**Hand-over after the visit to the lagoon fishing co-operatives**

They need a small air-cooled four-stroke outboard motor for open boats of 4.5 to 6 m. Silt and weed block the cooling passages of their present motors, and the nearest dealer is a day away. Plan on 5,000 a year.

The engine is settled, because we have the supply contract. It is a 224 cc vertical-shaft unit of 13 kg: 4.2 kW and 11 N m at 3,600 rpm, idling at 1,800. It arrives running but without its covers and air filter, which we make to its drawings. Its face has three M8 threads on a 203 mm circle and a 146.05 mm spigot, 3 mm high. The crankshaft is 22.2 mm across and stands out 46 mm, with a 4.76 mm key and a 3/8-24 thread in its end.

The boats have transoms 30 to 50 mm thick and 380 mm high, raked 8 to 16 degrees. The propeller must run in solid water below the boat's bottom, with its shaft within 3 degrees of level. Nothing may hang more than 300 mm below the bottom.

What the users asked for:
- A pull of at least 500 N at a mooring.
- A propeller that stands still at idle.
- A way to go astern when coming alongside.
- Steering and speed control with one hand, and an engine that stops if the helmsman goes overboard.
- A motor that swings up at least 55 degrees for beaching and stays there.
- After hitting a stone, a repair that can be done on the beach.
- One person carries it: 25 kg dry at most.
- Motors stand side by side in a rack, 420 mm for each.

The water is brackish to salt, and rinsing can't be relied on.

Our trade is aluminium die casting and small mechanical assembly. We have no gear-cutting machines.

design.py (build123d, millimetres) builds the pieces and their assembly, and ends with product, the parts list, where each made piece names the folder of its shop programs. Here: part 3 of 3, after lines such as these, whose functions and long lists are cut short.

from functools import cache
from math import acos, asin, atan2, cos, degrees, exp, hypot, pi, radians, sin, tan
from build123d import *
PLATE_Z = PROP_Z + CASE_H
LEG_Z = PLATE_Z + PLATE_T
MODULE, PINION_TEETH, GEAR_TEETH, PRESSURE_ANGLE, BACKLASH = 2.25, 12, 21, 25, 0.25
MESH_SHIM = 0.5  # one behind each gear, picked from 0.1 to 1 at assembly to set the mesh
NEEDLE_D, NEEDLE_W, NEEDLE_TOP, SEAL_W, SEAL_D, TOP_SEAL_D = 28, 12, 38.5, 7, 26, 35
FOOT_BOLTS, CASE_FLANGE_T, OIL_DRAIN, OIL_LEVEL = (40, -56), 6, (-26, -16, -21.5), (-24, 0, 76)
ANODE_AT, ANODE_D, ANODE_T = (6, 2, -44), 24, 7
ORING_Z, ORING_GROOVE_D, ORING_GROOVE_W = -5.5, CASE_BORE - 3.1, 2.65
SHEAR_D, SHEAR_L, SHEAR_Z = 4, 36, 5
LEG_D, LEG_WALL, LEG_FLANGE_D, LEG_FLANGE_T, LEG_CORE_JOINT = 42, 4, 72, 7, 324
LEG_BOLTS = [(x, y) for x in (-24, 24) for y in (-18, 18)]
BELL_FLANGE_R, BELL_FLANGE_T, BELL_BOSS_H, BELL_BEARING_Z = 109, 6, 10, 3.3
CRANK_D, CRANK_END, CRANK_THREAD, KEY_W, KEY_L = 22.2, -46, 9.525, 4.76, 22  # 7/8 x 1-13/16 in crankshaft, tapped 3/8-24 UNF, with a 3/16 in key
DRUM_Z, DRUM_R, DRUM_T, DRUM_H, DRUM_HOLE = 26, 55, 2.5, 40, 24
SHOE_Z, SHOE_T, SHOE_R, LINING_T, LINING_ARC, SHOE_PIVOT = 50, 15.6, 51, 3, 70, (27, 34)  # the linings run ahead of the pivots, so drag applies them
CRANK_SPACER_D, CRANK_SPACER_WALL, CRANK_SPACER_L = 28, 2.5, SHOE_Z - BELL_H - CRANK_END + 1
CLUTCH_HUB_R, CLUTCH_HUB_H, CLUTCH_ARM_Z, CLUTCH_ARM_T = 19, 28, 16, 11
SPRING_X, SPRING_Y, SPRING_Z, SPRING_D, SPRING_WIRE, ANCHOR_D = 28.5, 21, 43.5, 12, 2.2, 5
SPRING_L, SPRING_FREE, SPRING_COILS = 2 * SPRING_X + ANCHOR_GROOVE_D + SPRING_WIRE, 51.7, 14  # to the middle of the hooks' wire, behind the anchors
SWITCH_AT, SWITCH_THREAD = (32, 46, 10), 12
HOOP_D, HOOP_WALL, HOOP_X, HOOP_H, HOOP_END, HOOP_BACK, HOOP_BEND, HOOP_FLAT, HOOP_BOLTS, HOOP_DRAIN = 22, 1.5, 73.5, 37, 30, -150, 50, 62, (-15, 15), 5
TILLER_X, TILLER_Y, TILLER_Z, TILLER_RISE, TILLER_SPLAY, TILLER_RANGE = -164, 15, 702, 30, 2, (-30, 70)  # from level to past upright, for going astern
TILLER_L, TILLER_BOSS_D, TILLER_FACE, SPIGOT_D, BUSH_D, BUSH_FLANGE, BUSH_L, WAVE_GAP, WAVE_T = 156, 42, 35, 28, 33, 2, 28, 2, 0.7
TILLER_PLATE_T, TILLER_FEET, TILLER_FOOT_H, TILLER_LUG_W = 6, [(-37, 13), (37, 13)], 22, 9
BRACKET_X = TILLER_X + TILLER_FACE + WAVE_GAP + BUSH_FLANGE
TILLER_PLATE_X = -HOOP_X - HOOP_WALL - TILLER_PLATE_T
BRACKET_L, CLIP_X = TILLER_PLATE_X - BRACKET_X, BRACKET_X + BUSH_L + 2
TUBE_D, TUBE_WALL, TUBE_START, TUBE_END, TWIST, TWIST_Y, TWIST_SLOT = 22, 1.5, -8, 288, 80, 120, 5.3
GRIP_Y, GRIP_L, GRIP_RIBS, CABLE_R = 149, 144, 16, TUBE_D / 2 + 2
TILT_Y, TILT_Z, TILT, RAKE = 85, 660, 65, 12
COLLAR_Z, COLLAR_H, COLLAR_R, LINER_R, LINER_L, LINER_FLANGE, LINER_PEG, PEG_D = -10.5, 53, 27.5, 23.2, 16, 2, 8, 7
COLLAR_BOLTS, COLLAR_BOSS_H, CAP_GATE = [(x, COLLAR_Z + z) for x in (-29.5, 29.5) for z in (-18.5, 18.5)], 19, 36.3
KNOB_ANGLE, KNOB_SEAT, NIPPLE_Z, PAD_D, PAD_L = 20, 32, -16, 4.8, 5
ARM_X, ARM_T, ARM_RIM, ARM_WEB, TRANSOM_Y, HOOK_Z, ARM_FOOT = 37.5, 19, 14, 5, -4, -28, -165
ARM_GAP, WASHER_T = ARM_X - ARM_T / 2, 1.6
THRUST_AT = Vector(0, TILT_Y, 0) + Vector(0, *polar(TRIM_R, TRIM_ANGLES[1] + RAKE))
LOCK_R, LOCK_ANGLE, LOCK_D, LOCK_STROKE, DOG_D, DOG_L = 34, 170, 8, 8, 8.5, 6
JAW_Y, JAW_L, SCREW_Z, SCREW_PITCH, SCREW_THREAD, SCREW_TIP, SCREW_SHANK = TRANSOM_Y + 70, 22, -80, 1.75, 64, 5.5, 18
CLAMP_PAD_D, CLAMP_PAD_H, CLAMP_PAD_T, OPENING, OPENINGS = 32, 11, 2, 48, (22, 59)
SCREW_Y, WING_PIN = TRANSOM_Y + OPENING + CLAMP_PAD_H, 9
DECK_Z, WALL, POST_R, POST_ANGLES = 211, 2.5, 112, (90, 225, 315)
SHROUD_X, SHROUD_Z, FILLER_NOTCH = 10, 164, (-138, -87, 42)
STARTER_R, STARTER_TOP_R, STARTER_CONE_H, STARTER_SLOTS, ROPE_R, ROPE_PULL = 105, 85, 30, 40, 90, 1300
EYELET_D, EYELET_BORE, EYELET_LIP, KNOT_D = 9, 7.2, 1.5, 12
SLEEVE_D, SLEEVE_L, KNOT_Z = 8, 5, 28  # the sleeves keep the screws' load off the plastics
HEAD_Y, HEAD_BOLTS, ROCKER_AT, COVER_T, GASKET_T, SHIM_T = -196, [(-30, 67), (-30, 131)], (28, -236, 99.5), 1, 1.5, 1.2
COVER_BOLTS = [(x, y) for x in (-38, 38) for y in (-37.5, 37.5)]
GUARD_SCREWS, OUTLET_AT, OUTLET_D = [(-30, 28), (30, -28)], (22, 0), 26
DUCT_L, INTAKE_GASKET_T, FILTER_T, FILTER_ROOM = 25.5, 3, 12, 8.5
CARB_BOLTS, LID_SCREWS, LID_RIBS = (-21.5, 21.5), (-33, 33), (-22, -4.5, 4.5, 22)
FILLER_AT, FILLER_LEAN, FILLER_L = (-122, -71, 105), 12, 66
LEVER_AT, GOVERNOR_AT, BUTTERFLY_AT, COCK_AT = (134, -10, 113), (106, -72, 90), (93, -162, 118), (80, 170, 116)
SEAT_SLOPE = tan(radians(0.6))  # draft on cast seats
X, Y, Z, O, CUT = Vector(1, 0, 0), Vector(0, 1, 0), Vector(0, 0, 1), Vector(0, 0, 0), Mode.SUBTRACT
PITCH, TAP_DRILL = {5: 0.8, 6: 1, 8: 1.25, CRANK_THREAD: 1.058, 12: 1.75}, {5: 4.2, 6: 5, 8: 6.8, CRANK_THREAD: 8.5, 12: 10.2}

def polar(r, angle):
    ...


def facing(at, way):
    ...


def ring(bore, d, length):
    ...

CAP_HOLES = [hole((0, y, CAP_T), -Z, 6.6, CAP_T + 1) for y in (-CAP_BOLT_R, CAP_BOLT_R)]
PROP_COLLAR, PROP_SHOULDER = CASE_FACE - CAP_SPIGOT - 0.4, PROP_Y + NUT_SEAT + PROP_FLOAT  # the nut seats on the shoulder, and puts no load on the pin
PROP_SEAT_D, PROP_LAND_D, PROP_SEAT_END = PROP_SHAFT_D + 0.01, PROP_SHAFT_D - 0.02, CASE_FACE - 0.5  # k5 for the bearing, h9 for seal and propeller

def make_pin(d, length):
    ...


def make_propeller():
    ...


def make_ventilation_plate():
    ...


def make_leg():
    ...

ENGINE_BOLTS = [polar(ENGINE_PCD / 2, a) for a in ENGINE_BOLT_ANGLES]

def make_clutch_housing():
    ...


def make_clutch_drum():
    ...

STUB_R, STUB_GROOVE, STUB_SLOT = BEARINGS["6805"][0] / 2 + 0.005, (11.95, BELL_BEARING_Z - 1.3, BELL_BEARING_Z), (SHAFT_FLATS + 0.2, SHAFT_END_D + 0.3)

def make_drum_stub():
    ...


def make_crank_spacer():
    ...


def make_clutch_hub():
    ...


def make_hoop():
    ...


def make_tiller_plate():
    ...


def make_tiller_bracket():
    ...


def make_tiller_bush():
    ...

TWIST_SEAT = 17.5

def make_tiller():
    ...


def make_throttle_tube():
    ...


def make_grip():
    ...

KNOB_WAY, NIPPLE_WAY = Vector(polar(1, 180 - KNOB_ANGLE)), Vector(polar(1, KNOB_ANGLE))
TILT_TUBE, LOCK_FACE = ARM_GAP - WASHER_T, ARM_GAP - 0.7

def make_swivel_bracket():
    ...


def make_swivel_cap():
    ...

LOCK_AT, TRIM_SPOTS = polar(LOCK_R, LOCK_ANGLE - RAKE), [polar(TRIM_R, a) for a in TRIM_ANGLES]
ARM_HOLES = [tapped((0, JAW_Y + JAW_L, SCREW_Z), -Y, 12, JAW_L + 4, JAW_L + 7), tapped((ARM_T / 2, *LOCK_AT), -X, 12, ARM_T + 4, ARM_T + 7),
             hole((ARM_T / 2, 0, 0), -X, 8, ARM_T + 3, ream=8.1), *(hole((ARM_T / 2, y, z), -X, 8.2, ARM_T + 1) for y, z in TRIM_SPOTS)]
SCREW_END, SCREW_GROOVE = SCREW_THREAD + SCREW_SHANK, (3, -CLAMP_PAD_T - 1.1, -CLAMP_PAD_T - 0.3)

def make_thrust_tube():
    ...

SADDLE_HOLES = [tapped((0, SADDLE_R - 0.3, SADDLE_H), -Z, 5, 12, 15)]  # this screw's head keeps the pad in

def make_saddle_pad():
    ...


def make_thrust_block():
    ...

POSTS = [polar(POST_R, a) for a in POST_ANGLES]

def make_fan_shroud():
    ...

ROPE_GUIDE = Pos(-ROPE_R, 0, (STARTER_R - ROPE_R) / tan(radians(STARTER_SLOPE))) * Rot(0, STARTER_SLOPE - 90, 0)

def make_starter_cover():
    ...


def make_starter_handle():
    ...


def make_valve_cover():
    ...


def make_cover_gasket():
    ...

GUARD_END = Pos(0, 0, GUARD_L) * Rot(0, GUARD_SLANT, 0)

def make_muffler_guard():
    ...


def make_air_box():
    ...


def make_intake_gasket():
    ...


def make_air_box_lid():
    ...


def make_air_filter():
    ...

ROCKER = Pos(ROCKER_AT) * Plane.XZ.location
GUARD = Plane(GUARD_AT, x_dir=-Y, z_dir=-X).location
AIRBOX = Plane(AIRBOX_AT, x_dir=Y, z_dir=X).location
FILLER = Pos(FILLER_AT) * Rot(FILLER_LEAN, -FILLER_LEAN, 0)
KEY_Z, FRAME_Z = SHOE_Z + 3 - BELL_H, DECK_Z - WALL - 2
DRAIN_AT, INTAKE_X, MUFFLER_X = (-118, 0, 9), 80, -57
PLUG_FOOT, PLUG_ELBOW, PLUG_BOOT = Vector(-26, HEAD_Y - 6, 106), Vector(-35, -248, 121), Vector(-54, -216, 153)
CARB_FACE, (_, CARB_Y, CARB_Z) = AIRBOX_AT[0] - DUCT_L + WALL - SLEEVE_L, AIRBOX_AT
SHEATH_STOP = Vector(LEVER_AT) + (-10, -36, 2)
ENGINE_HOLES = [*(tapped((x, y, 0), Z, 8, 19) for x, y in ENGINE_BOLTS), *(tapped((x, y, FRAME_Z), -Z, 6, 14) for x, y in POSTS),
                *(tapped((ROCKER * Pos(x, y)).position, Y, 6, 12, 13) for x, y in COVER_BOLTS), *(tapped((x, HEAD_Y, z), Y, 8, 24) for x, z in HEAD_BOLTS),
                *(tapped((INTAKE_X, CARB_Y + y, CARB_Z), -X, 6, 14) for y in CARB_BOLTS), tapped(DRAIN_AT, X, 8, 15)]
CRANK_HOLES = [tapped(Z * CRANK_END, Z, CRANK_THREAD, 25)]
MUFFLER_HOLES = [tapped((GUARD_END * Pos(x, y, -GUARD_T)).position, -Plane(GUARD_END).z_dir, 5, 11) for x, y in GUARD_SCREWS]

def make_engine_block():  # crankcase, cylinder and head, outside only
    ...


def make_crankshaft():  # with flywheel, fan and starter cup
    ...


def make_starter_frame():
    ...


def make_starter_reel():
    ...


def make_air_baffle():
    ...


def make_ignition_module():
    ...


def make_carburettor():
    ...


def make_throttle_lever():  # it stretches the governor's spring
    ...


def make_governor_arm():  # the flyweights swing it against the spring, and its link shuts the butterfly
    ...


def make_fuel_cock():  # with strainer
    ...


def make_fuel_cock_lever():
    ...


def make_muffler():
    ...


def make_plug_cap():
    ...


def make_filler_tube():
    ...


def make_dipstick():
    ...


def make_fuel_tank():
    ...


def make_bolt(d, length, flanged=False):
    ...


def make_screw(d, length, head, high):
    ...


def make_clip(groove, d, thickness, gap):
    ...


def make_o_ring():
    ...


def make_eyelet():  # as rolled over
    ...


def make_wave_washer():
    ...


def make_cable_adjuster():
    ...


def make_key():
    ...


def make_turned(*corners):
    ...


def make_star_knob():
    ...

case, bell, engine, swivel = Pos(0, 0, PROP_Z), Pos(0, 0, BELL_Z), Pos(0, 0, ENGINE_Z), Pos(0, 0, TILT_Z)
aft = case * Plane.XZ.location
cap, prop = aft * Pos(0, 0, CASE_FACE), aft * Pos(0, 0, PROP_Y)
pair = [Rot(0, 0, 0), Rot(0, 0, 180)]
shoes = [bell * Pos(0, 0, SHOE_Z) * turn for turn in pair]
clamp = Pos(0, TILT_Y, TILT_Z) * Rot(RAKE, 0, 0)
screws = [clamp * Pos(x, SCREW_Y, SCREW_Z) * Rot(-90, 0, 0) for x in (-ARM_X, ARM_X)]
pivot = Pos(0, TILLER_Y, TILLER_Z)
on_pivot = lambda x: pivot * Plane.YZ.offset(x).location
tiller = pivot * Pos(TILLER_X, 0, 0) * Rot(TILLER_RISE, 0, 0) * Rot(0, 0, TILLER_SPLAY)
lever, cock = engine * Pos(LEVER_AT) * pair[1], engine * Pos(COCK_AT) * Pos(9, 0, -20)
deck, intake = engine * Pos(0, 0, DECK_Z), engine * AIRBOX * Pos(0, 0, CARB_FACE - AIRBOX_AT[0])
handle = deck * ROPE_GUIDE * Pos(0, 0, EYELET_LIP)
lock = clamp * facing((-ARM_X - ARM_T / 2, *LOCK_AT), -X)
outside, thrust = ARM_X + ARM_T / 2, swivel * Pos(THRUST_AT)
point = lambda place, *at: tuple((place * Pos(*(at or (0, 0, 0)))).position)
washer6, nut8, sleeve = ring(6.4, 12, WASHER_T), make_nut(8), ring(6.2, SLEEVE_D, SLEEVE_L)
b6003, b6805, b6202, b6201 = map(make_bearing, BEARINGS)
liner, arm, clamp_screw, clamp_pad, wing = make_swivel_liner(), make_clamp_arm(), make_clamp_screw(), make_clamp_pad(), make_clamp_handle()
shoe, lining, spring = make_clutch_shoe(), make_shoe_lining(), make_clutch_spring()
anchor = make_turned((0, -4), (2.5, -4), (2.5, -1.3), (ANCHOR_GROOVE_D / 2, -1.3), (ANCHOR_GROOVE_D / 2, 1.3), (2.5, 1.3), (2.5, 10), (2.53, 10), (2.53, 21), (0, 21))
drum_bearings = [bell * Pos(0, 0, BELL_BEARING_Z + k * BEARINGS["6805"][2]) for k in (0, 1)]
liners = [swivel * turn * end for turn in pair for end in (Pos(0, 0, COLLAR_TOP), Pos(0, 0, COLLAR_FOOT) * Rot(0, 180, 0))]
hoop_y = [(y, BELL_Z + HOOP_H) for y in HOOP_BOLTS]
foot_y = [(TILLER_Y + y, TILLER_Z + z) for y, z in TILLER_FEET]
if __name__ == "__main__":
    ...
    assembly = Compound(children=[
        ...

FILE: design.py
        cap * ring(PROP_LAND_D, SEAL_D, SEAL_W),  # Propeller shaft seal-1
        cap * Pos(0, 0, ORING_Z) * make_o_ring(),  # Cap O-ring-1
        *[cap * Pos(h["at"]) * make_screw(6, 16, 10, 6) for h in CAP_HOLES],  # Cap screw, thread lock
        *[case * facing(at, -X) * washer6 for at in (OIL_DRAIN, OIL_LEVEL)],  # Oil plug washer
        *[case * facing(at, -X) * Pos(0, 0, WASHER_T) * make_screw(6, 8, 12, 4.6) for at in (OIL_DRAIN, OIL_LEVEL)],  # Oil plug
        case * facing(ANODE_AT, X) * ring(6.5, ANODE_D, ANODE_T),  # Anode-1
        case * facing(ANODE_AT, X) * Pos(0, 0, ANODE_T) * make_screw(6, 16, 10, 6),  # Anode screw, thread lock-1

        prop * Pos(-SHEAR_L / 2, 0, SHEAR_Z) * Rot(0, 90, 0) * make_pin(SHEAR_D, SHEAR_L),  # Shear pin-1
        prop * make_propeller(),  # Propeller-1
        aft * Pos(0, 0, PROP_SHOULDER) * ring(8.4, 21, 4),  # Propeller washer-1
        aft * Pos(0, 0, PROP_SHOULDER + 4) * nut8,  # Propeller nut-1
        Pos(0, 0, PLATE_Z) * make_ventilation_plate(),  # Anti-ventilation plate-1
        Pos(0, 0, LEG_Z) * make_leg(),  # Leg-1
        *[facing((0, y, PLATE_Z - CASE_FLANGE_T), -Z) * make_bolt(6, 20) for y in FOOT_BOLTS],  # Gearcase bolt, thread lock
        bell * make_clutch_housing(),  # Clutch housing-1
        *[bell * facing((x, y, (abs(x) - 3) * SEAT_SLOPE - LEG_FLANGE_T), -Z) * make_screw(6, 20, 10, 6) for x, y in LEG_BOLTS],  # Leg screw, thread lock
        *[place * b6805[0] for place in drum_bearings],  # Drum bearing 2RS inner
        *[place * b6805[1] for place in drum_bearings],  # Drum bearing 2RS outer
        bell * make_drum_stub(),  # Drum stub-1
        bell * Pos(0, 0, DRUM_Z) * make_clutch_drum(),  # Clutch drum-1
        bell * Pos(0, 0, BELL_BEARING_Z - 1.2) * make_clip(2 * STUB_GROOVE[0], 28.5, 1.2, 4),  # Drum circlip-1
        shoes[0] * make_clutch_hub(),  # Clutch hub-1
        engine * Pos(CRANK_D / 2, 0, KEY_Z) * make_key(),  # Clutch key-1
        shoes[0] * Pos(0, 0, -CRANK_SPACER_L) * make_crank_spacer(),  # Crank spacer-1
        shoes[0] * Pos(0, 0, -CRANK_SPACER_L - 3) * ring(10, 28, 3),  # Crank washer-1
        shoes[0] * facing(-Z * (CRANK_SPACER_L + 3), -Z) * make_bolt(CRANK_THREAD, 25.4),  # Crank bolt, thread lock-1
        *[place * shoe for place in shoes],  # Clutch shoe
        *[place * lining for place in shoes],  # Shoe lining
        *[place * Pos(*SHOE_PIVOT, CLUTCH_ARM_Z) * make_turned((0, 11), (3, 11), (3, 0), (4, 0), (4, -16), (6.5, -16), (6.5, -21.5), (0, -21.5)) for place in shoes],  # Shoe pivot screw, thread lock
        *[place * Pos(SPRING_X, y, SPRING_Z - SHOE_Z) * anchor for place in shoes for y in (-SPRING_Y, SPRING_Y)],  # Spring anchor
        *[bell * facing((-SPRING_L / 2, y, SPRING_Z), X) * Rot(0, 0, 90) * spring for y in (-SPRING_Y, SPRING_Y)],  # Clutch spring
        bell * facing(SWITCH_AT, Y) * make_turned((0, -SWITCH_THREAD), (6, -SWITCH_THREAD), (6, 0), (11, 0), (11, 14, 2), (5, 14), (5, 18), (10, 18), (10, 23, 2), (0, 23)),  # Stop switch-1
        bell * Pos(0, 0, HOOP_H) * make_hoop(),  # Carrying hoop-1
        on_pivot(TILLER_PLATE_X) * make_tiller_plate(),  # Tiller plate-1
        on_pivot(TILLER_PLATE_X) * make_cable_adjuster(),  # Cable adjuster-1
        *[facing((TILLER_PLATE_X, *at), -X) * make_bolt(8, 20) for at in hoop_y],  # Tiller plate bolt, thread lock
        *[facing((HOOP_X + HOOP_WALL, *at), X) * make_bolt(8, 16) for at in hoop_y],  # Hoop bolt, thread lock
        on_pivot(BRACKET_X) * make_tiller_bracket(),  # Tiller bracket-1
        *[facing((TILLER_PLATE_X - TILLER_FOOT_H, *at), -X) * make_bolt(8, 40) for at in foot_y],  # Tiller bracket bolt
        *[facing((TILLER_PLATE_X + TILLER_PLATE_T, *at), X) * nut8 for at in foot_y],  # Tiller bracket nut
        on_pivot(BRACKET_X) * make_tiller_bush(),  # Tiller bush-1
        on_pivot(TILLER_X + TILLER_FACE) * make_wave_washer(),  # Tiller wave washer-1
        on_pivot(CLIP_X - 2) * ring(SPIGOT_D + 0.3, 48, 2),  # Tiller washer-1
        on_pivot(CLIP_X) * make_clip(SPIGOT_D - 1.4, 34, 1.5, 5),  # Tiller circlip-1
        tiller * make_tiller(),  # Tiller-1
        on_pivot(TILLER_X - 17) * make_turned((0, -2.5), (12, -2.5, 10), (17.5, -0.8), (17.5, 0), (16, 0), (16.8, 1.2), (16, 2.4), (16.8, 2.8), (15.6, 4.5), (13, 4.5), (13, 0), (0, 0)),  # Tiller plug-1
        tiller * Rot(0, -TWIST / 2, 0) * make_throttle_tube(),  # Throttle tube-1
        tiller * facing((0, TWIST_Y, -TWIST_SEAT), -Z) * make_screw(5, 10, 9.5, 3.7),  # Throttle stop screw, thread lock-1
        tiller * facing(Y * GRIP_Y, Y) * make_grip(),  # Twist grip-1
        swivel * make_swivel_bracket(),  # Swivel bracket-1
        swivel * pair[1] * make_swivel_cap(),  # Swivel cap-1
        *[place * liner for place in liners],  # Swivel liner
        *[swivel * facing((x, -COLLAR_BOSS_H, z), -Y) * make_bolt(6, 30) for x, z in COLLAR_BOLTS],  # Collar bolt, thread lock
        swivel * facing(KNOB_WAY * LEG_D / 2 + Z * COLLAR_Z, KNOB_WAY) * make_pin(PAD_D, PAD_L),  # Friction pad-1
        swivel * facing(KNOB_WAY * (LEG_D / 2 + PAD_L) + Z * COLLAR_Z, KNOB_WAY) * make_star_knob(),  # Steering knob-1
        swivel * facing(NIPPLE_WAY * KNOB_SEAT + Z * NIPPLE_Z, NIPPLE_WAY) * make_turned((0, -5), (3, -5), (3, 0), (4, 0), (4, 4), (2, 6), (3.3, 9, 1), (2, 12), (0, 12)),  # Grease nipple-1
        *[clamp * Pos(x, 0, 0) * arm for x in (-ARM_X, ARM_X)],  # Clamp arm
        *[clamp * facing(way * TILT_TUBE, way) * ring(8.4, 20, WASHER_T) for way in (-X, X)],  # Tilt friction washer
        clamp * facing(-X * outside, -X) * make_bolt(8, 115),  # Tilt bolt-1
        clamp * facing(X * outside, X) * ring(8.4, 18, 2),  # Tilt washer-1
        clamp * facing(X * (outside + 2), X) * nut8,  # Tilt nut-1
        thrust * facing(-X * ARM_GAP, X) * make_thrust_tube(),  # Thrust tube-1
        swivel * Pos(0, 0, THRUST_AT.Z) * make_thrust_block(),  # Thrust block-1
        swivel * Pos(0, 0, THRUST_AT.Z) * make_saddle_pad(),  # Saddle pad-1
        swivel * Pos(0, 0, THRUST_AT.Z) * Pos(SADDLE_HOLES[0]["at"]) * make_screw(5, 10, 9.5, 3.7),  # Saddle screw, thread lock-1
        thrust * facing(X * outside, X) * make_bolt(8, 110),  # Thrust rod-1
        thrust * facing(-X * outside, -X) * nut8,  # Thrust rod nut-1
        lock * make_turned((4.05, 0.5 - ARM_T), (6, 0.5 - ARM_T), (6, 0), (7, 0), (7, 2), (4.05, 2)),  # Tilt lock body-1
        lock * make_turned((0, -ARM_T), (4, -ARM_T), (4, 2 + LOCK_STROKE), (7, 2 + LOCK_STROKE), (7, 17, 1.5), (0, 17)),  # Tilt lock pin-1
        clamp * facing((outside, *LOCK_AT), X) * make_turned((0, -ARM_T - DOG_L), (DOG_D / 2, -ARM_T - DOG_L), (DOG_D / 2, -ARM_T), (6, 1 - ARM_T), (6, 0), (0, 0)),  # Tilt stop screw, thread lock-1
        *[place * clamp_screw for place in screws],  # Clamp screw
        *[place * Rot(180, 0, 0) * clamp_pad for place in screws],  # Clamp pad
        *[place * Pos(0, 0, SCREW_GROOVE[1] + 0.05) * make_clip(6, 12, 0.7, 5) for place in screws],  # Pad clip
        *[place * Pos(0, 0, SCREW_THREAD) * wing for place in screws],  # Clamp handle
        *[place * facing((-8, 0, SCREW_THREAD + WING_PIN), X) * ring(2.5, 4.09, 16) for place in screws],  # Handle pin
        engine * make_engine_block(),  # Engine block-1
        engine * make_crankshaft(),  # Crankshaft-1
        engine * make_starter_frame(),  # Starter frame-1
        engine * make_starter_reel(),  # Starter reel-1
        engine * make_air_baffle(),  # Air baffle-1
        engine * make_ignition_module(),  # Ignition module-1
        engine * make_carburettor(),  # Carburettor-1
        lever * make_throttle_lever(),  # Throttle lever-1
        engine * Pos(GOVERNOR_AT) * make_governor_arm(),  # Governor arm-1
        engine * GUARD * make_muffler(),  # Muffler-1
        engine * make_plug_cap(),  # Plug cap-1
        engine * FILLER * make_filler_tube(),  # Filler tube-1
        engine * FILLER * Pos(0, 0, FILLER_L) * make_dipstick(),  # Dipstick-1
        engine * make_fuel_tank(),  # Fuel tank-1
        engine * Pos(COCK_AT) * make_fuel_cock(),  # Fuel cock-1
        cock * make_fuel_cock_lever(),  # Fuel cock lever-1
        *[engine * facing((x, HEAD_Y, z), -Y) * make_bolt(8, 20, flanged=True) for x, z in HEAD_BOLTS],  # Head bolt
        engine * facing(DRAIN_AT, -X) * make_bolt(8, 12),  # Drain plug-1
        *[engine * facing((x, y, -BELL_BOSS_H), -Z) * make_bolt(8, 25) for x, y in ENGINE_BOLTS],  # Engine bolt, thread lock
        engine * ROCKER * make_cover_gasket(),  # Cover gasket-1
        *[engine * ROCKER * Pos(at) * ring(6, 12, SHIM_T) for at in COVER_BOLTS],  # Cover shim
        engine * ROCKER * Pos(0, 0, SHIM_T) * make_valve_cover(),  # Valve cover-1
        *[engine * ROCKER * Pos(x, y, SHIM_T + COVER_T) * make_bolt(6, 12, flanged=True) for x, y in COVER_BOLTS],  # Valve cover bolt, thread lock
        engine * GUARD * make_muffler_guard(),  # Muffler guard-1
        *[engine * GUARD * GUARD_END * Pos(at) * make_screw(5, 10, 9.5, 3.7) for at in GUARD_SCREWS],  # Guard screw
        intake * make_intake_gasket(),  # Intake gasket-1
        *[intake * Pos(x, 0) * sleeve for x in CARB_BOLTS],  # Air box sleeve
        engine * AIRBOX * make_air_box(),  # Air box-1
        *[intake * Pos(x, 0, SLEEVE_L) * washer6 for x in CARB_BOLTS],  # Air box washer
        *[intake * Pos(x, 0, SLEEVE_L + WASHER_T) * make_screw(6, 60, 10, 6) for x in CARB_BOLTS],  # Air box screw, thread lock
        engine * AIRBOX * make_air_filter(),  # Air filter-1
        engine * AIRBOX * make_air_box_lid(),  # Air box lid-1
        *[engine * AIRBOX * Pos(0, y, FILTER_ROOM + WALL) * make_screw(4.2, 13, 8, 3.4) for y in LID_SCREWS],  # Lid screw
        engine * Pos(0, 0, SHROUD_Z) * make_fan_shroud(),  # Fan shroud-1
        deck * make_starter_cover(),  # Starter cover-1
        *[deck * Pos(x, y, -WALL) * sleeve for x, y in POSTS],  # Starter sleeve
        *[deck * Pos(x, y, WALL) * washer6 for x, y in POSTS],  # Starter washer
        *[deck * Pos(x, y, WALL + WASHER_T) * make_bolt(6, 20) for x, y in POSTS],  # Starter bolt, thread lock
        deck * ROPE_GUIDE * make_eyelet(),  # Rope eyelet-1
        handle * make_starter_handle(),  # Starter handle-1
        handle * Pos(0, 0, KNOT_Z) * ring(4.3, KNOT_D, 1),  # Knot washer-1
    ])

    def named(name, count=1):
        return [f"{name}-{k + 1}" for k in range(count)]

    def made(name, material, finish, **more):
        return {name: dict(folder=name.lower().replace(" ", "_").replace("-", "_"), material=material, finish=finish, **more)}

    def bought(what, *names, **more):
        return {name: dict(bought=what, **more) for name in names}

    def male(d, z0, z1):
        return [{"male": True, "d": d, "pitch": PITCH[d], "from": [0, 0, z0], "to": [0, 0, z1]}]

    def female(holes):
        return [{"male": False, "d": h["tap"], "pitch": PITCH[h["tap"]], "from": h["at"], "to": Vector(h["at"]) + Vector(h["along"]) * h["tap_depth"]} for h in holes if "tap" in h]

    def put(copies, way=None, travel=40, **more):
        step = {"put": [copies] if isinstance(copies, str) else copies, **more}
        return {**step, "from": way, "travel": travel} if way else step

    def rings(name, k=1):
        return [f"{name} inner-{k}", f"{name} outer-{k}"]

    def way_of(place, *way):
        return Vector(point(place, *(way or (0, 0, 1)))) - Vector(point(place))

    def hinge(name, on, moves, at, axis, **more):
        return {"name": name, "type": "hinge", "on": on, "moves": moves, "at": at, "axis": axis, **more}

    CAST, BLACK, PLASTIC, STAINLESS = "aluminium A380", "#17181a paint", "#2b2c2f plastic", dict(finish="stainless steel", material="stainless steel 316")
    ENGINE = "224 cc vertical-shaft OHV four-stroke engine 4.2 kW, governed at 3600 rpm, running unit without covers"
    engine_parts = {"Engine block": ("#a5a39d paint", "aluminium A380", 7000), "Crankshaft": ("steel", "cast iron", 4000), "Starter frame": (BLACK, "steel DC01", 150),
                    "Starter reel": (PLASTIC, "PA6", 200), "Air baffle": (BLACK, "steel DC01", 90), "Ignition module": (PLASTIC, "PBT-GF30", 200),
                    "Carburettor": ("aluminium", "aluminium A380", 250), "Throttle lever": (BLACK, "steel DC01", 10), "Muffler": ("#8b8a88 paint", "steel DC01", 700),
                    "Plug cap": ("black rubber", "silicone", 70), "Filler tube": (PLASTIC, "PA6", 20), "Dipstick": ("#f5a623 plastic", "PA6", 20), "Fuel tank": (PLASTIC, "HDPE", 350),
                    "Governor arm": (BLACK, "steel DC01", 8), "Fuel cock": ("aluminium", "zinc", 50), "Fuel cock lever": (PLASTIC, "acetal (POM)", 3)}
    engine_holes = {"Engine block": ENGINE_HOLES, "Crankshaft": CRANK_HOLES, "Muffler": MUFFLER_HOLES}
    engine_copies = [f"{name}-1" for name in engine_parts]
    clamp_way, tiller_way, opening_turns = way_of(screws[0]), way_of(tiller, 0, 1, 0), [360 * (gap - OPENING) / SCREW_PITCH for gap in OPENINGS]
    shoe_swing, sides = 1.36, ("port", "starboard")
    sheath = [["motor", *stop] for stop in ((point(pivot, TILLER_PLATE_X + 12, 0, 0), X), ((-20, 46, 698), (1, 0.3, 0)), ((54, 22, 706), (0.6, -0.8, 0.4)), ((100, -66, 775), (0.2, -0.5, 1)),
                                            ((118, -84, 860), (0.1, 0, 1)), (point(engine, *SHEATH_STOP), Y))]

    product = {
        "name": "Air-cooled four-stroke outboard motor", "yearly": 5000, "stands": False, "mounted": named("Clamp arm", 2),
        "pieces": {
            **{k: v for name in ("Gearcase", "Bearing cap", "Propeller", "Leg", "Tiller", "Tiller bracket", "Swivel bracket", "Swivel cap", "Thrust block") for k, v in made(name, CAST, BLACK).items()},
            **made("Clamp arm", CAST, BLACK, threads=female(ARM_HOLES)), **made("Clutch housing", CAST, "#b4b3af paint"),
            **made("Bevel gear", "case-hardening steel 16MnCr5", "steel"), **made("Bevel pinion", "case-hardening steel 16MnCr5", "steel"),
            **made("Drive shaft", "stainless steel 420", "stainless steel"), **made("Propeller shaft", "stainless steel 420", "stainless steel"),
            **made("Bearing spacer", "aluminium 6061-T6", "aluminium"), **made("Shear pin", "brass C360", "brass"), **made("Anti-ventilation plate", "aluminium 5052-H32", BLACK),
            **made("Drum stub", "structural steel S355", "steel"), **made("Clutch drum", "steel DC01", "steel"), **made("Clutch hub", "sintered steel", "steel"),
            **made("Clutch shoe", "sintered steel", "steel"), **made("Shoe lining", "bakelite", "#5a4632 plastic"), **made("Clutch spring", "spring steel", "zinc steel"),  # the lining is a phenolic friction compound
            **made("Carrying hoop", "mild steel S235", BLACK), **made("Tiller plate", "structural steel S355", BLACK), **made("Tiller bush", "acetal (POM)", "white plastic"),
            **made("Throttle tube", "stainless steel 304", "stainless steel"), **made("Twist grip", "rubber EPDM", "#2b2c2f rubber"),
            **made("Swivel liner", "acetal (POM)", "black plastic"), **made("Friction pad", "acetal (POM)", "white plastic"), **made("Thrust tube", "stainless steel 316", "stainless steel"),
            **made("Saddle pad", "acetal (POM)", "black plastic"), **made("Pinion sleeve", "mild steel S235", "steel"), **made("Crank spacer", "mild steel S235", "zinc steel"),
            **made("Intake gasket", "rubber NBR", "black rubber"),
            **made("Clamp screw", "stainless steel 303", "stainless steel", threads=male(12, 0, SCREW_THREAD)), **made("Clamp pad", "stainless steel 316", "stainless steel"),
            **made("Clamp handle", "PA6-GF30", PLASTIC), **made("Cover gasket", "rubber NBR", "black rubber"), **made("Valve cover", "stainless steel 316", "stainless steel"),
            **made("Muffler guard", "steel DC01", "#2b2c2f paint"), **made("Air box", "PP", PLASTIC), **made("Air box lid", "PP", PLASTIC), **made("Air filter", "foam", "yellow foam"),
            **made("Fan shroud", "PP", "#37393d plastic"), **made("Starter cover", "PA6-GF30", "#37393d plastic"), **made("Starter handle", "rubber EPDM", "#2b2c2f rubber"),
            **{name: dict(bought=ENGINE, finish=finish, material=material, grams=grams, threads=female(engine_holes.get(name, []))) for name, (finish, material, grams) in engine_parts.items()},
            # The gearcase's bearings are open and run in its oil; the drum's are sealed and greased.
            **{f"{name} {side}": {"bought": f"BEARING {size}"} for name, size in (("Gear bearing", 6003), ("Pinion bearing", 6201), ("Cap bearing", 6202), ("Drum bearing 2RS", 6805)) for side in ("inner", "outer")},
            **bought("drawn-cup needle bearing HK2212, 22 x 28 x 12", "Needle bearing", finish="steel", material="bearing steel 100Cr6", grams=15),
            **{k: v for name, size in (("Pinion shim", "12 x 18"), ("Gear shim", "17 x 24")) for k, v in bought(f"shim washer DIN 988 {size} x {MESH_SHIM}", name, finish="steel", material="spring steel").items()},
            **bought("zinc washer anode 24 x 7 for outboards", "Anode", finish="zinc", material="zinc"),  # its seat is left bare
            # The shaft seals are drawn as fitted; free, their lips are smaller and their cases larger
            **bought("twin-lip shaft seal 14 x 35 x 7", "Drive shaft seal", finish="black rubber", material="rubber NBR"),
            **bought("twin-lip shaft seal 15 x 26 x 7", "Propeller shaft seal", finish="black rubber", material="rubber NBR"),
            **bought("ORING 47x2", "Cap O-ring", material="rubber NBR"), **bought("NYLON M6", "Oil plug washer"), **bought("nylon washer 8.4 x 20 x 1.6", "Tilt friction washer", finish="white plastic", material="PA6"),
            **{name: dict(bought=size, **STAINLESS) for size, names in {
                "ISO4762 M6x16": ["Cap screw, thread lock", "Anode screw, thread lock"], "ISO4762 M6x20": ["Leg screw, thread lock"], "ISO4762 M6x60": ["Air box screw, thread lock"], "ISO7045 M6x8": ["Oil plug"],
                "ISO7045 M5x10": ["Throttle stop screw, thread lock", "Saddle screw, thread lock"], "TAPPING 4.2x13": ["Lid screw"],
                "ISO4017 M6x20": ["Gearcase bolt, thread lock", "Starter bolt, thread lock"], "ISO4017 M6x30": ["Collar bolt, thread lock"], "ISO4017 M8x16": ["Hoop bolt, thread lock"],
                "ISO4017 M8x20": ["Tiller plate bolt, thread lock"], "ISO4017 M8x25": ["Engine bolt, thread lock"], "ISO4017 M8x40": ["Tiller bracket bolt"], "wide washer ISO 7093 4.3 x 12 x 1": ["Knot washer"],
                "ISO7040 M8": ["Propeller nut", "Tiller bracket nut", "Tilt nut", "Thrust rod nut"], "ISO7089 M6": ["Air box washer", "Starter washer"], "DIN6799 6": ["Pad clip"],
                "spacer sleeve 6.2 x 8 x 5": ["Air box sleeve", "Starter sleeve"], "shim washer DIN 988 6 x 12 x 1.2": ["Cover shim"],
                "slotted spring pin ISO 8752 4 x 16": ["Handle pin"], "heavy washer DIN 7349 8.4 x 21 x 4": ["Propeller washer"], "shim washer 28 x 48 x 2": ["Tiller washer"]}.items() for name in names},
            **{k: v for name, length in (("Tilt bolt", 115), ("Thrust rod", 110)) for k, v in bought(f"hexagon bolt with shank DIN 931 M8 x {length}", name, threads=male(8, 22 - length, -length), **STAINLESS).items()},
            **bought("pan head screw M5 x 10 with captive toothed lock washer", "Guard screw", threads=male(5, 0, -10), **STAINLESS),
            **bought("ISO7380 M5x20", "Pinion screw, thread lock"), **bought("hexagon bolt 3/8-24 UNF x 1 in, grade 8", "Crank bolt, thread lock", finish="zinc steel", material="bolt steel 23MnB4", threads=male(CRANK_THREAD, 0, -25.4)),
            **bought("flange bolt M6 x 12, 8 across flats", "Valve cover bolt, thread lock", threads=male(6, 0, -12), **STAINLESS),
            **bought("flange bolt M8 x 20, 12 across flats", "Head bolt", finish="zinc steel", material="bolt steel 23MnB4", threads=male(8, 0, -20)),
            **bought("ISO4017 M8x12", "Drain plug"),  # head bolts and drain plug come with the engine
            **bought("conical spring washer DIN 6796 8.4 x 18 x 2, set to 5.5 kN", "Tilt washer", finish="stainless steel", material="stainless spring steel 301"),  # it keeps the tilt's friction; drawn flat
            **bought("rope eyelet 7.2 x 9, flared and polished", "Rope eyelet", set=True, **STAINLESS),
            **bought("grooved spring-anchor pin DIN 1469 5 x 25", "Spring anchor", finish="steel", material="steel C45"),
            **bought("circlip DIN 471 25 x 1.2", "Drum circlip", finish="stainless steel", material="stainless spring steel 301", flexible=True),
            **bought("circlip DIN 472 32 x 1.2", "Spacer circlip", finish="blackened steel", material="spring steel", flexible=True),
            **bought("circlip DIN 471 28 x 1.5", "Tiller circlip", finish="stainless steel", material="stainless spring steel 301", flexible=True),
            **bought("wave spring washer 29 x 45 x 0.7, 3.2 high, 420 N at 2", "Tiller wave washer", finish="stainless steel", material="stainless spring steel 301", flexible=True),
            **bought("square key 3/16 in x 22", "Clutch key", finish="steel", material="steel C45"), **bought("washer 10 x 28 x 3", "Crank washer", finish="zinc steel", material="mild steel S235"),
            **bought("shoulder screw ISO 7379 8 x 16, M6", "Shoe pivot screw, thread lock", finish="blackened steel", material="alloy steel 42CrMo4", threads=male(6, 0, 11)),
            **bought("lanyard stop switch M12, closes when the clip is pulled", "Stop switch", finish="red plastic", material="PA6", threads=male(12, 0, -SWITCH_THREAD)),  # drawn without clip and lanyard
            **bought("cable adjuster M6 with lock nut", "Cable adjuster", threads=male(6, 6, -6), **STAINLESS),
            **bought("ribbed rubber blanking plug 32", "Tiller plug", finish="black rubber", material="rubber EPDM"),
            **bought("star knob DIN 6336 25, A4 stud M6 x 30, with locking patch", "Steering knob", finish="black plastic", material="stainless steel 316", grams=14, threads=male(6, 30, 0)),
            **bought("grease nipple DIN 71412 A M6", "Grease nipple", finish="brass", material="brass C360", threads=male(6, 0, -5)),
            **bought("index plunger M12, pin 8, with rest position", "Tilt lock body", threads=male(12, 0, 0.5 - ARM_T), **STAINLESS),
            **bought("index plunger M12, pin 8, with rest position", "Tilt lock pin", finish="black plastic", material="stainless steel 316"),
            **bought("long dog-point set screw ISO 4028 M12 x 25", "Tilt stop screw, thread lock", threads=male(12, 0, 1 - ARM_T), **STAINLESS)},
        "bodies": {
            "clamp": [*named("Clamp arm", 2), "Tilt bolt-1", "Tilt washer-1", "Tilt nut-1", *named("Tilt friction washer", 2), "Thrust tube-1", "Thrust block-1", "Thrust rod-1", "Thrust rod nut-1",
                      "Saddle pad-1", "Saddle screw, thread lock-1", "Tilt lock body-1", "Tilt stop screw, thread lock-1"],
            **{f"{side} screw": [f"{name}-{k + 1}" for name in ("Clamp screw", "Clamp pad", "Pad clip", "Clamp handle", "Handle pin")] for k, side in enumerate(sides)},
            "lock pin": ["Tilt lock pin-1"], "knob": ["Steering knob-1"],
            "swivel": ["Swivel bracket-1", "Swivel cap-1", *named("Swivel liner", 4), *named("Collar bolt, thread lock", 4), "Friction pad-1", "Grease nipple-1"],
            "tiller": ["Tiller-1", "Tiller plug-1", "Throttle stop screw, thread lock-1", "Tiller circlip-1"], "grip": ["Throttle tube-1", "Twist grip-1"], "lever": ["Throttle lever-1"],
            "cock": ["Fuel cock lever-1"], "reel": ["Starter reel-1"], "handle": ["Starter handle-1", "Knot washer-1"],
            "crank": ["Crankshaft-1", "Clutch hub-1", "Clutch key-1", "Crank spacer-1", "Crank washer-1", "Crank bolt, thread lock-1", *named("Shoe pivot screw, thread lock", 2), *named("Clutch spring", 2)],
            **{f"shoe {k}": [f"Clutch shoe-{k}", f"Shoe lining-{k}", f"Spring anchor-{2 * k - 1}", f"Spring anchor-{2 * k}"] for k in (1, 2)},
            "drive": ["Drive shaft-1", "Bevel pinion-1", "Pinion screw, thread lock-1", "Pinion shim-1", "Pinion sleeve-1", "Pinion bearing inner-1", "Drum stub-1", "Clutch drum-1", "Drum circlip-1", *named("Drum bearing 2RS inner", 2)],
            "propeller": ["Propeller shaft-1", "Bevel gear-1", "Gear shim-1", "Gear bearing inner-1", "Cap bearing inner-1", "Shear pin-1", "Propeller-1", "Propeller washer-1", "Propeller nut-1"],
            "motor": [*(c for c in engine_copies if c not in ("Crankshaft-1", "Starter reel-1", "Throttle lever-1", "Fuel cock lever-1")), *(copy for name, count in {
                "Gearcase": 1, "Gear bearing outer": 1, "Needle bearing": 1, "Pinion bearing outer": 1, "Bearing spacer": 1, "Spacer circlip": 1, "Drive shaft seal": 1, "Bearing cap": 1, "Cap bearing outer": 1,
                "Propeller shaft seal": 1, "Cap O-ring": 1, "Cap screw, thread lock": 2, "Oil plug washer": 2, "Oil plug": 2, "Anode": 1, "Anode screw, thread lock": 1,
                "Anti-ventilation plate": 1, "Leg": 1, "Gearcase bolt, thread lock": 2, "Clutch housing": 1,
                "Leg screw, thread lock": 4, "Drum bearing 2RS outer": 2, "Stop switch": 1, "Carrying hoop": 1, "Tiller plate": 1, "Cable adjuster": 1, "Tiller plate bolt, thread lock": 2, "Hoop bolt, thread lock": 2, "Tiller bracket": 1,
                "Tiller bracket bolt": 2, "Tiller bracket nut": 2, "Tiller bush": 1, "Tiller wave washer": 1, "Tiller washer": 1, "Head bolt": 2, "Drain plug": 1, "Engine bolt, thread lock": 3,
                "Cover gasket": 1, "Valve cover": 1, "Valve cover bolt, thread lock": 4, "Muffler guard": 1, "Guard screw": 2, "Air box": 1, "Air box washer": 2, "Air box screw, thread lock": 2, "Air filter": 1, "Air box lid": 1,
                "Cover shim": 4, "Intake gasket": 1, "Air box sleeve": 2, "Starter sleeve": 3, "Starter washer": 3, "Lid screw": 2, "Fan shroud": 1, "Starter cover": 1, "Rope eyelet": 1, "Starter bolt, thread lock": 3}.items() for copy in named(name, count))]},
        "joins": [
            *([f"{a}-1", f"{b}-1", "press"] for a, b in (
                ("Gear bearing outer", "Gearcase"), ("Gear bearing inner", "Bevel gear"), ("Needle bearing", "Gearcase"), ("Pinion bearing outer", "Gearcase"), ("Pinion bearing inner", "Drive shaft"),
                ("Drive shaft seal", "Gearcase"), ("Cap bearing outer", "Bearing cap"), ("Cap bearing inner", "Propeller shaft"), ("Propeller shaft seal", "Bearing cap"), ("Tiller plug", "Tiller"))),
            ["Rope eyelet-1", "Starter cover-1", "stake"],
            ["Twist grip-1", "Throttle tube-1", "glue"],  # stretched on, with grip cement
            ["Clutch drum-1", "Drum stub-1", "weld"],  # MAG fillet round the spigot
            *(join for k in (1, 2) for join in (
                [f"Drum bearing 2RS outer-{k}", "Clutch housing-1", "press"], [f"Drum bearing 2RS inner-{k}", "Drum stub-1", "press"], [f"Shoe lining-{k}", f"Clutch shoe-{k}", "glue"],
                [f"Spring anchor-{2 * k - 1}", f"Clutch shoe-{k}", "press"], [f"Spring anchor-{2 * k}", f"Clutch shoe-{k}", "press"], [f"Handle pin-{k}", f"Clamp screw-{k}", "press"]))],
        "joints": [
            # Each pad swivels on its screw's tip, and stands still on the transom
            *({"name": f"{side} clamp", "type": "screw", "on": "clamp", "moves": f"{side} screw", "at": point(place), "axis": clamp_way, "pitch": SCREW_PITCH, "range": opening_turns}
              for side, place in zip(sides, screws)),
            {"name": "tilt lock", "type": "slide", "on": "clamp", "moves": "lock pin", "at": point(lock), "axis": X, "range": [0, LOCK_STROKE], "after": {"tilt": TILT}, "holds_by": ["Tilt lock body-1", "Tilt lock pin-1"]},
            # The thrust rod is in the middle one of its three holes; the others trim the leg 5 degrees in or out. The pin holds the leg up;
            # down, it rests on the saddle pad, and with the motor turned half round its hook locks it there
            hinge("tilt", "clamp", "swivel", point(clamp), -X, range=[0, TILT], holds_by=["Tilt lock pin-1", "Swivel bracket-1"]),
            {"name": "steering drag", "type": "screw", "on": "swivel", "moves": "knob", "at": point(swivel, 0, 0, COLLAR_Z), "axis": KNOB_WAY, "pitch": 1, "range": [0, 8 * 360], "comes_out": True},
            hinge("steer", "swivel", "motor", point(swivel), Z, holds_by=["Friction pad-1", "Leg-1"]),
            hinge("tiller", "motor", "tiller", point(pivot), X, range=TILLER_RANGE, holds_by=["Tiller wave washer-1", "Tiller-1"]),
            hinge("throttle", "tiller", "grip", point(tiller), tiller_way, range=[0, TWIST], holds_by="hand"),
            hinge("speed control", "motor", "lever", point(lever), Z, range=[0, TWIST], holds_by="hand"),  # the governor's spring returns lever, wire and grip to idle
            hinge("fuel cock", "motor", "cock", point(cock), X, range=[0, 90], holds_by=["Fuel cock-1", "Fuel cock lever-1"]),
            # The handle leaves the eyelet but stays on its rope, whose length ends the pull after four turns of the reel; pawls in the reel take the crank along
            {"name": "pull", "type": "slide", "on": "motor", "moves": "handle", "at": point(handle), "axis": way_of(handle), "range": [0, ROPE_PULL], "comes_out": True, "holds_by": "hand"},
            hinge("reel", "motor", "reel", point(deck), -Z), hinge("crank", "motor", "crank", point(engine), -Z),
            *(hinge(f"shoe {k + 1}", "crank", f"shoe {k + 1}", point(place, *SHOE_PIVOT, 0), Z, range=[0, shoe_swing], holds_by="load") for k, place in enumerate(shoes)),
            hinge("drive", "motor", "drive", point(case), -Z), hinge("propeller", "motor", "propeller", point(case), Y)],
        "stops": [{"joint": joint, "at": at, "between": [f"{a}-{k}", f"{b}-1"]} for joint, at, a, k, b in (
            ("tilt", 0, "Saddle pad", 1, "Leg"), ("tilt", TILT, "Tilt stop screw, thread lock", 1, "Swivel bracket"),
            *(("tiller", at, "Tiller", 1, "Tiller bracket") for at in TILLER_RANGE), *(("throttle", at, "Throttle tube", 1, "Throttle stop screw, thread lock") for at in (0, TWIST)),
            *((f"shoe {k}", 0, "Clutch shoe", k, "Clutch hub") for k in (1, 2)), *((f"shoe {k}", shoe_swing, "Shoe lining", k, "Clutch drum") for k in (1, 2)),
            ("pull", 0, "Starter handle", 1, "Rope eyelet"), ("tilt lock", LOCK_STROKE, "Tilt lock pin", 1, "Tilt lock body"))],
        # From 2,280 rpm the linings take the drum along with the crank, with about 25 N m at 3,600 rpm; crank and drive are listed apart
        "couples": [{"follows": "propeller", "drive": "drive", "ratio": PINION_TEETH / GEAR_TEETH, "between": ["Bevel gear-1", "Bevel pinion-1"]},
                    {"follows": "speed control", "drive": "throttle", "ratio": 1, "cable": True},
                    {"follows": "reel", "drive": "pull", "ratio": 1.1, "cable": True}],
        "springs": [{"copy": f"Clutch spring-{k + 1}", "from": ["shoe 2", point(bell, -SPRING_L / 2, y, SPRING_Z)], "to": ["shoe 1", point(bell, SPRING_L / 2, y, SPRING_Z)]}
                    for k, y in enumerate((-SPRING_Y, SPRING_Y))],
        "cables": [
            {"d": 1.5, "finish": "stainless steel", "through": [["grip", point(tiller * Rot(0, -TWIST / 2, 0), 0, 0, -CABLE_R), X], ["motor", point(pivot, TILLER_PLATE_X - 6, 0, 0), X], *sheath,
                                                                ["lever", point(lever, *polar(CABLE_R, -TWIST / 2), 2), Y]]},  # throttle wire
            {"d": 5, "finish": "zinc steel", "through": [["lever", point(lever, *polar(-CABLE_R, -TWIST / 2), 6), (-0.6, -0.8, 0.2)], ["motor", point(engine * Pos(GOVERNOR_AT), 3, 0, 38), (-0.6, -0.8, 0.2)]]},  # governor spring
            {"d": 1.5, "finish": "zinc steel", "through": [["motor", point(engine * Pos(GOVERNOR_AT), 0, 0, 44), -Y], ["motor", point(engine * Pos(BUTTERFLY_AT), 7, 0, 16), -Y]]},  # governor link
            {"d": 4, "finish": "black rubber", "through": sheath},  # its sheath, from the adjuster to the engine's bracket
            {"d": 3.5, "finish": "white cotton", "through": [["reel", point(engine, 0, 0, 231), -X], ["motor", point(handle, 0, 0, -8), way_of(handle)], ["handle", point(handle, 0, 0, KNOT_Z + 3), way_of(handle)]]},  # starter rope
            {"d": 6, "finish": "black rubber", "through": [["motor", point(engine, *PLUG_BOOT), (0, 0.4, 1)], ["motor", point(engine, -66, -150, 176), Y], ["motor", point(engine, -97, -20, 172), Y]]},  # plug lead
            *({"d": 2, "finish": "black rubber", "through": [["motor", point(bell * Pos(SWITCH_AT), 0, -SWITCH_THREAD, dz), -Y], ["motor", point(bell, 52, 34, 10 + dz), (1, 1, 0)],
                                                             ["motor", point(engine, 10, 122 + dz, -6), (-0.4, 0, 1)], *(["motor", point(engine, *at), way] for at, way in ends)]}
              for dz, ends in ((-2, [((-72, 118, 140), Z), ((-96, 30, 160), -Y)]), (2, [((-30, 108, 52), -Y)]))),  # stop leads, to the ignition module and to earth
            {"d": 8, "finish": "black rubber", "through": [["motor", point(engine * Pos(COCK_AT), 0, -14, -20), -Y], ["motor", point(engine, 124, 60, 60), -Y], ["motor", point(engine, 101, CARB_Y + 19, 72), -Y]]}],  # fuel hose, with a spring clip at each end
        "order": [
            # The gear takes its bearing on the bench. The case is warmed to 100 C, so that the outer ring slides home with no force on the balls.
            put("Gearcase-1"), {"group": "gear", "steps": [put("Bevel gear-1"), put("Gear shim-1", Y), put(rings("Gear bearing"), Y)]}, put("@gear", -Y, 70),
            {"group": "pinion shaft", "steps": [put("Drive shaft-1"), put(rings("Pinion bearing"), -Z, 80), put("Pinion sleeve-1", -Z, 70), put("Bearing spacer-1", -Z, 70), put("Pinion shim-1", -Z),
                                                put("Needle bearing-1", -Z), put("Bevel pinion-1", -Z), put("Pinion screw, thread lock-1", -Z)]},
            put("@pinion shaft", Z, 110), put("Spacer circlip-1", Z, 530), put("Drive shaft seal-1", Z, 530),
            # The shaft takes its bearing on the bench; a tube under the outer ring backs it while the cap is pressed on, over a sleeve that guards the seal's lips.
            {"group": "propeller shaft", "steps": [
                put("Propeller shaft-1"), put(rings("Cap bearing"), -Y, 90),
                {"group": "cap", "steps": [put("Bearing cap-1"), put("Propeller shaft seal-1", Y), put("Cap O-ring-1", Y)]}, put("@cap", -Y, 90)]},
            put("@propeller shaft", -Y, 80), put(named("Cap screw, thread lock", 2), -Y), put(named("Oil plug washer", 2), -X), put(named("Oil plug", 2), -X), put("Anode-1", X), put("Anode screw, thread lock-1", X),
            put("Anti-ventilation plate-1", Z, 520), put("Leg-1", Z, 520), put(named("Gearcase bolt, thread lock", 2), -Z, 22),
            put("Shear pin-1", X), put("Propeller-1", -Y, 60), put("Propeller washer-1", -Y), put("Propeller nut-1", -Y),
            # The two inner rings lie face to face, on a tube through the housing's register, while the drum's stub is pressed in.
            {"group": "bell", "steps": [put("Clutch housing-1"), put(rings("Drum bearing 2RS", 2), -Z), put(rings("Drum bearing 2RS"), -Z),
                                        {"group": "drum", "steps": [put("Drum stub-1"), put("Clutch drum-1", Z)]}, put("@drum", Z, 90), put("Drum circlip-1", -Z), put("Stop switch-1", Y)]},
            put("@bell", Z), *(put(f"Leg screw, thread lock-{k + 1}", path=[-Z * 21, (x, 0, 0)]) for k, (x, _) in enumerate(LEG_BOLTS)),
            {"group": "power head", "steps": [
                put(engine_copies), put(named("Head bolt", 2), -Y, 22), put("Drain plug-1", -X), put("Cover gasket-1", -Y), put(named("Cover shim", 4), -Y), put("Valve cover-1", -Y), put(named("Valve cover bolt, thread lock", 4), -Y),
                put("Muffler guard-1", -X, 100), put(named("Guard screw", 2), way_of(GUARD * GUARD_END)), put("Intake gasket-1", X), put("Air box-1", X, 60),
                put(named("Air box sleeve", 2), X), put(named("Air box washer", 2), X), put(named("Air box screw, thread lock", 2), X, 90),
                put("Air filter-1", X), put("Air box lid-1", X), put(named("Lid screw", 2), X), put("Fan shroud-1", Z, 90),
                {"group": "starter cover", "steps": [put("Starter cover-1"), put("Rope eyelet-1", way_of(handle))]}, put("@starter cover", Z),
                put(named("Starter sleeve", 3), Z), put(named("Starter washer", 3), Z), put(named("Starter bolt, thread lock", 3), Z), put("Starter handle-1", way_of(handle)), put("Knot washer-1", way_of(handle)),
                put("Clutch key-1", X), put("Clutch hub-1", -Z, 50), put("Crank spacer-1", -Z), put("Crank washer-1", -Z), put("Crank bolt, thread lock-1", -Z),
                *(step for k in (1, 2) for step in (
                    {"group": f"shoe {k}", "steps": [put(f"Clutch shoe-{k}"), put(f"Shoe lining-{k}", X if k == 1 else -X), put(named("Spring anchor", 2 * k)[-2:], -Z)]}, put(f"@shoe {k}", -Z))),
                put(named("Shoe pivot screw, thread lock", 2), -Z), put(named("Clutch spring", 2), -Z)]},
            put("@power head", Z, 60), put(named("Engine bolt, thread lock", 3), -Z, 26),
            put("Carrying hoop-1", -Y, 130), put(named("Hoop bolt, thread lock", 2), X), put("Tiller plate-1", -X), put(named("Tiller plate bolt, thread lock", 2), -X), put("Cable adjuster-1", X, 14),

            {"group": "tiller", "steps": [put("Tiller-1"), put("Tiller wave washer-1", X, 50), put("Tiller bush-1", X, 50),
                                          {"group": "tiller bracket", "steps": [put("Tiller bracket-1"), put(named("Tiller bracket bolt", 2), -X)]},
                                          put("@tiller bracket", X, 50), put("Tiller washer-1", X),
                                          put("Tiller circlip-1", X), put("Throttle tube-1", tiller_way, 180), put("Throttle stop screw, thread lock-1", way_of(tiller, 0, 0, -1)),
                                          put("Twist grip-1", tiller_way, 150), put("Tiller plug-1", -X)]},
            put("@tiller", -X), put(named("Tiller bracket nut", 2), X, 12),
            {"group": "mount", "steps": [
                put("Swivel bracket-1"), put(named("Swivel liner", 2), -Y), put("Grease nipple-1", NIPPLE_WAY),  # grease keeps the liners on their pegs until the collar is shut
                *(step for k, way in ((1, -X), (2, X)) for step in (put(f"Tilt friction washer-{k}", way), put(f"Clamp arm-{k}", way))),
                put("Tilt bolt-1", -X, 125), put("Tilt washer-1", X), put("Tilt nut-1", X),
                {"group": "thrust block", "steps": [put("Thrust block-1"), put("Saddle pad-1", Z), put("Saddle screw, thread lock-1", Z), put("Thrust tube-1", X, 60)]}, put("@thrust block", -Z), put("Thrust rod-1", X, 115), put("Thrust rod nut-1", -X),
                put(["Tilt lock body-1", "Tilt lock pin-1"], -X), put("Tilt stop screw, thread lock-1", X), put(named("Clamp screw", 2), clamp_way, 60), put(named("Clamp pad", 2), -clamp_way, 12),
                put(named("Pad clip", 2), -X, 4), put(named("Clamp handle", 2), clamp_way), put("Handle pin-1", -X), put("Handle pin-2", X)]},
            put("@mount", Y, 60),
            {"group": "collar cap", "steps": [put("Swivel cap-1"), put(["Swivel liner-3", "Swivel liner-4"], Y)]},
            put("@collar cap", -Y), put(named("Collar bolt, thread lock", 4), -Y), put("Friction pad-1", KNOB_WAY), put("Steering knob-1", KNOB_WAY)],
        "show": [{"move": {"pull": 700, "crank": 770}, "seconds": 0.7}, {"move": {"pull": 0, "crank": 1440}, "seconds": 0.5},
                 {"move": {"throttle": TWIST, "shoe 1": shoe_swing, "shoe 2": shoe_swing, "crank": 2000}, "seconds": 0.4},
                 {"move": {"crank": 3500, "drive": 1500, "steer": 35}, "seconds": 1.2, "steady": True}, {"move": {"crank": 5000, "drive": 3000, "steer": -35}, "seconds": 1.4, "steady": True},
                 {"move": {"crank": 5750, "drive": 3750, "steer": 0, "throttle": 0}, "seconds": 0.7}, {"move": {"shoe 1": 0, "shoe 2": 0, "tilt": TILT}, "seconds": 1.2}, {"move": {"tilt": 0}, "seconds": 1}],
        "spec": {"size": [360, None, 1050], "grams": 20600, "use": "outdoor, wet", "rpm": 3600,
                 "loads": [{"on": "Propeller-1", "newtons": 640, "way": Y, "at": point(prop)}, {"joint": "drive", "newton_metres": 11}, {"on": "Twist grip-1", "newtons": 200, "way": X}]}}
